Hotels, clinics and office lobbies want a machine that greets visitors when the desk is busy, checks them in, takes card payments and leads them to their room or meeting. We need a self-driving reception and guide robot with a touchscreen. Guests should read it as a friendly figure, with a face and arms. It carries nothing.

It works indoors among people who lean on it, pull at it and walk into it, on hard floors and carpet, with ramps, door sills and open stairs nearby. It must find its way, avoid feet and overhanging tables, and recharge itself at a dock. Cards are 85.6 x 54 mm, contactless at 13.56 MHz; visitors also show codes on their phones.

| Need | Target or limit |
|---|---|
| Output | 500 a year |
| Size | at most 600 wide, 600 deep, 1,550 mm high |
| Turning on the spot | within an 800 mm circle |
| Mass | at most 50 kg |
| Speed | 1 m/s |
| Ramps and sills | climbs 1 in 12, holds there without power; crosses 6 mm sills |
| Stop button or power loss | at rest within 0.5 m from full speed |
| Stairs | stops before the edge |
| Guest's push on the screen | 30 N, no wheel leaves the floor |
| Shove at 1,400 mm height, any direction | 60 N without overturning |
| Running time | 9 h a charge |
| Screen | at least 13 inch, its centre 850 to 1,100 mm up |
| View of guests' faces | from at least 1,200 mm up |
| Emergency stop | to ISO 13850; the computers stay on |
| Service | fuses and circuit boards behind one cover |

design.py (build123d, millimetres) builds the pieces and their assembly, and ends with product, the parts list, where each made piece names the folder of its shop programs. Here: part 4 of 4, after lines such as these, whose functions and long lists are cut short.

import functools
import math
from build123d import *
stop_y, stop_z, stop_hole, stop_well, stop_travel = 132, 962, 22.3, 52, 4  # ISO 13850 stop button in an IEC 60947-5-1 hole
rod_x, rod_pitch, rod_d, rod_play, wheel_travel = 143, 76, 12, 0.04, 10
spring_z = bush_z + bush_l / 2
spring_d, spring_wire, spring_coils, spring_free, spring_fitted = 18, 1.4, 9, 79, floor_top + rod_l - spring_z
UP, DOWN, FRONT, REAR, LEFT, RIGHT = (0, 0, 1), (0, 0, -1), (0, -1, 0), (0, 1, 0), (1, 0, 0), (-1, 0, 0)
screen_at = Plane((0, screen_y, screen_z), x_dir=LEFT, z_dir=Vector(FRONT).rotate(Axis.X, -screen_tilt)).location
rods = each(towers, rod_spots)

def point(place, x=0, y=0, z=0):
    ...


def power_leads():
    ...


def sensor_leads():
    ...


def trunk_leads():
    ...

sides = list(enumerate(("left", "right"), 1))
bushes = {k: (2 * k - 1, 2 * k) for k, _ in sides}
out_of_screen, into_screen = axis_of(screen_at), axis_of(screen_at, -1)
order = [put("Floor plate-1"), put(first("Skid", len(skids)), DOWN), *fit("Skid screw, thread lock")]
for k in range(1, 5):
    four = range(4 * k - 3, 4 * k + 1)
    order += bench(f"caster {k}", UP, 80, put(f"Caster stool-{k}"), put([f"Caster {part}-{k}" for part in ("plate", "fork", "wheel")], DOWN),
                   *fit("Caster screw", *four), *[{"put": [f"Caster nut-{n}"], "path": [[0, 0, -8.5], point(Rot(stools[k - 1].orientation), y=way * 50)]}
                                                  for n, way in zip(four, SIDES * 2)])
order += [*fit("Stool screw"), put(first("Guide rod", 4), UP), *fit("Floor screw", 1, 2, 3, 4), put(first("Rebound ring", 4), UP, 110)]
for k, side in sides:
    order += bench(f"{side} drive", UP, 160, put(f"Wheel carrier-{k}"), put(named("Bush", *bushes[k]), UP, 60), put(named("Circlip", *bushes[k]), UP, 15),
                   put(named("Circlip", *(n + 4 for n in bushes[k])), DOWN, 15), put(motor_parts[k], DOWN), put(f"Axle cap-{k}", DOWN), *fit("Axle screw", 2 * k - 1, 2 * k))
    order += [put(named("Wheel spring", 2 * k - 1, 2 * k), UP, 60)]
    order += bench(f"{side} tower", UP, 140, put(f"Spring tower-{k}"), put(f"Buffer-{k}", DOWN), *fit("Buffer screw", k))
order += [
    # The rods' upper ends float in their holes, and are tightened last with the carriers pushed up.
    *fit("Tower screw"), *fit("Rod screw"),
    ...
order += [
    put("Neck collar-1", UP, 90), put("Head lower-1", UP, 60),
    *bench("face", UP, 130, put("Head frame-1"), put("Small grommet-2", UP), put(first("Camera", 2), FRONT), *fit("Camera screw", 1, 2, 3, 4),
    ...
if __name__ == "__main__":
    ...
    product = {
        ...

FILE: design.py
        "stops": [
            *[{"joint": f"{side} springing", "at": wheel_travel, "between": [f"Wheel carrier-{k}", f"Buffer-{k}"]} for k, side in sides],
            *[{"joint": f"{side} springing", "at": -wheel_travel, "between": [f"Bush-{bushes[k][0]}", f"Rebound ring-{2 * k - 1}"]} for k, side in sides],
            *[{"joint": f"stop button {k}", "at": stop_travel, "between": [f"Stop button head-{k}", f"Stop button body-{k}"]} for k in (1, 2)],
        ],
        "springs": [{"copy": f"Wheel spring-{k + 1}", "from": [f"{sides[k // 2][1]} carrier", point(rod, z=spring_z)],
                     "to": ["frame", point(rod, z=spring_z + spring_fitted)]} for k, rod in enumerate(rods)],
        "drives": [{"joint": f"{side} wheel", "by": [f"Motor stator-{k}", f"Motor rotor-{k}"], "rated": 5, "peak": 10, "speed": 695, "brake": True} for k, side in sides],
        "rolls": {"along": FRONT, "wheels": [*[[f"{side} wheel", f"Tyre-{k}"] for k, side in sides], *[[f"caster {k}", f"Caster wheel-{k}"] for k in range(1, 5)]]},
        # Supply rails
        #   battery, 25.6 V, 30 A: pack, fuse F1 on the power board, main switch (red and black 5 mm leads)
        #   charge, 29.2 V, 4 A: dock contacts by F2 and D1, socket by F3 and D2 (3 mm leads). Each has a diode and a bleeder of its own, so the contacts are dead off the dock;
        #     both join ahead of the main switch, so the pack charges with the robot off
        #   drives, 25.6 V, 24 A peak: relays K1 and K2 in series, wheel driver (4 mm pair); the driver feeds each hub motor and reads its halls and encoder (black 7 mm leads).
        #     K1 closes first and charges the driver through 22 ohms, 1.2 A; K2 then closes with no voltage across it
        #   brakes, 25.6 V, 0.7 A: from behind K1 by relay K3 and fuse F7 (grey leads, which join the motor leads at their plugs);
        #     with K3 off, the release button feeds them while it is held, by two more cores of the rear stop button's lead. Suppressor D6 lets their current die quickly
        #   base 12 V, 3 A: fuse F4, converter U1; navigation computer (2.4 mm pair), which feeds lidar and both depth cameras by USB; head lights (F9, four 1.4 mm pairs);
        #     stop circuit (F10)
        #   upper 12 V, 3 A: fuse F5, converter U2; interface computer (2.4 mm pair), which feeds screen, amplifier, fan, readers, cameras and microphones (black leads);
        #     speakers (1.6 mm pairs)
        #   5 V, 1 A: fuse F6, converter U3; control board (grey 5 mm lead), which feeds and reads the drop, docking and ultrasonic sensors (grey leads)
        # The two stop buttons are in series on two channels (yellow leads): one drops K1, the other K2 and K3, and either cuts the drives and lets the brakes fall. The computers stay on.
        # The control board reads both channels, the voltage behind each drive relay and both charge inputs. It closes the relays only after a reset on the screen,
        # and not if a contact has welded, the channels disagree or the charger's cord is in.
        # The front docking eyes find the dock; the rear pair and the rear sonar guide it in.
        # Blue leads carry data: CAN to the wheel driver and the pack's gauge, serial to the navigation computer, Ethernet up the column.
        # The green lead and one screw of the power board tie the frame to the battery's minus.
        "cables": [*power_leads(), *sensor_leads(), *trunk_leads()],
        "order": order,
        "show": [
            {"light": True, "seconds": 0.5},
            {"move": {"roll": 600}, "seconds": 2},
            {"move": {"left springing": 8, "right springing": 8}, "seconds": 0.4},
            {"move": {"left springing": 0, "right springing": 0}, "seconds": 0.4},
            {"move": {f"swivel {k}": 180 for k in range(1, 5)}, "seconds": 0.8},
            {"move": {"roll": 0}, "seconds": 2},
        ],
        "spec": {"grams": 48000, "size": [505, 560, 1400], "volts": 25.6, "watts": 71, "run_hours": 9,
                 "loads": [{"on": "Display-1", "newtons": 30, "way": into_screen, "at": point(screen_at)}]},
    }
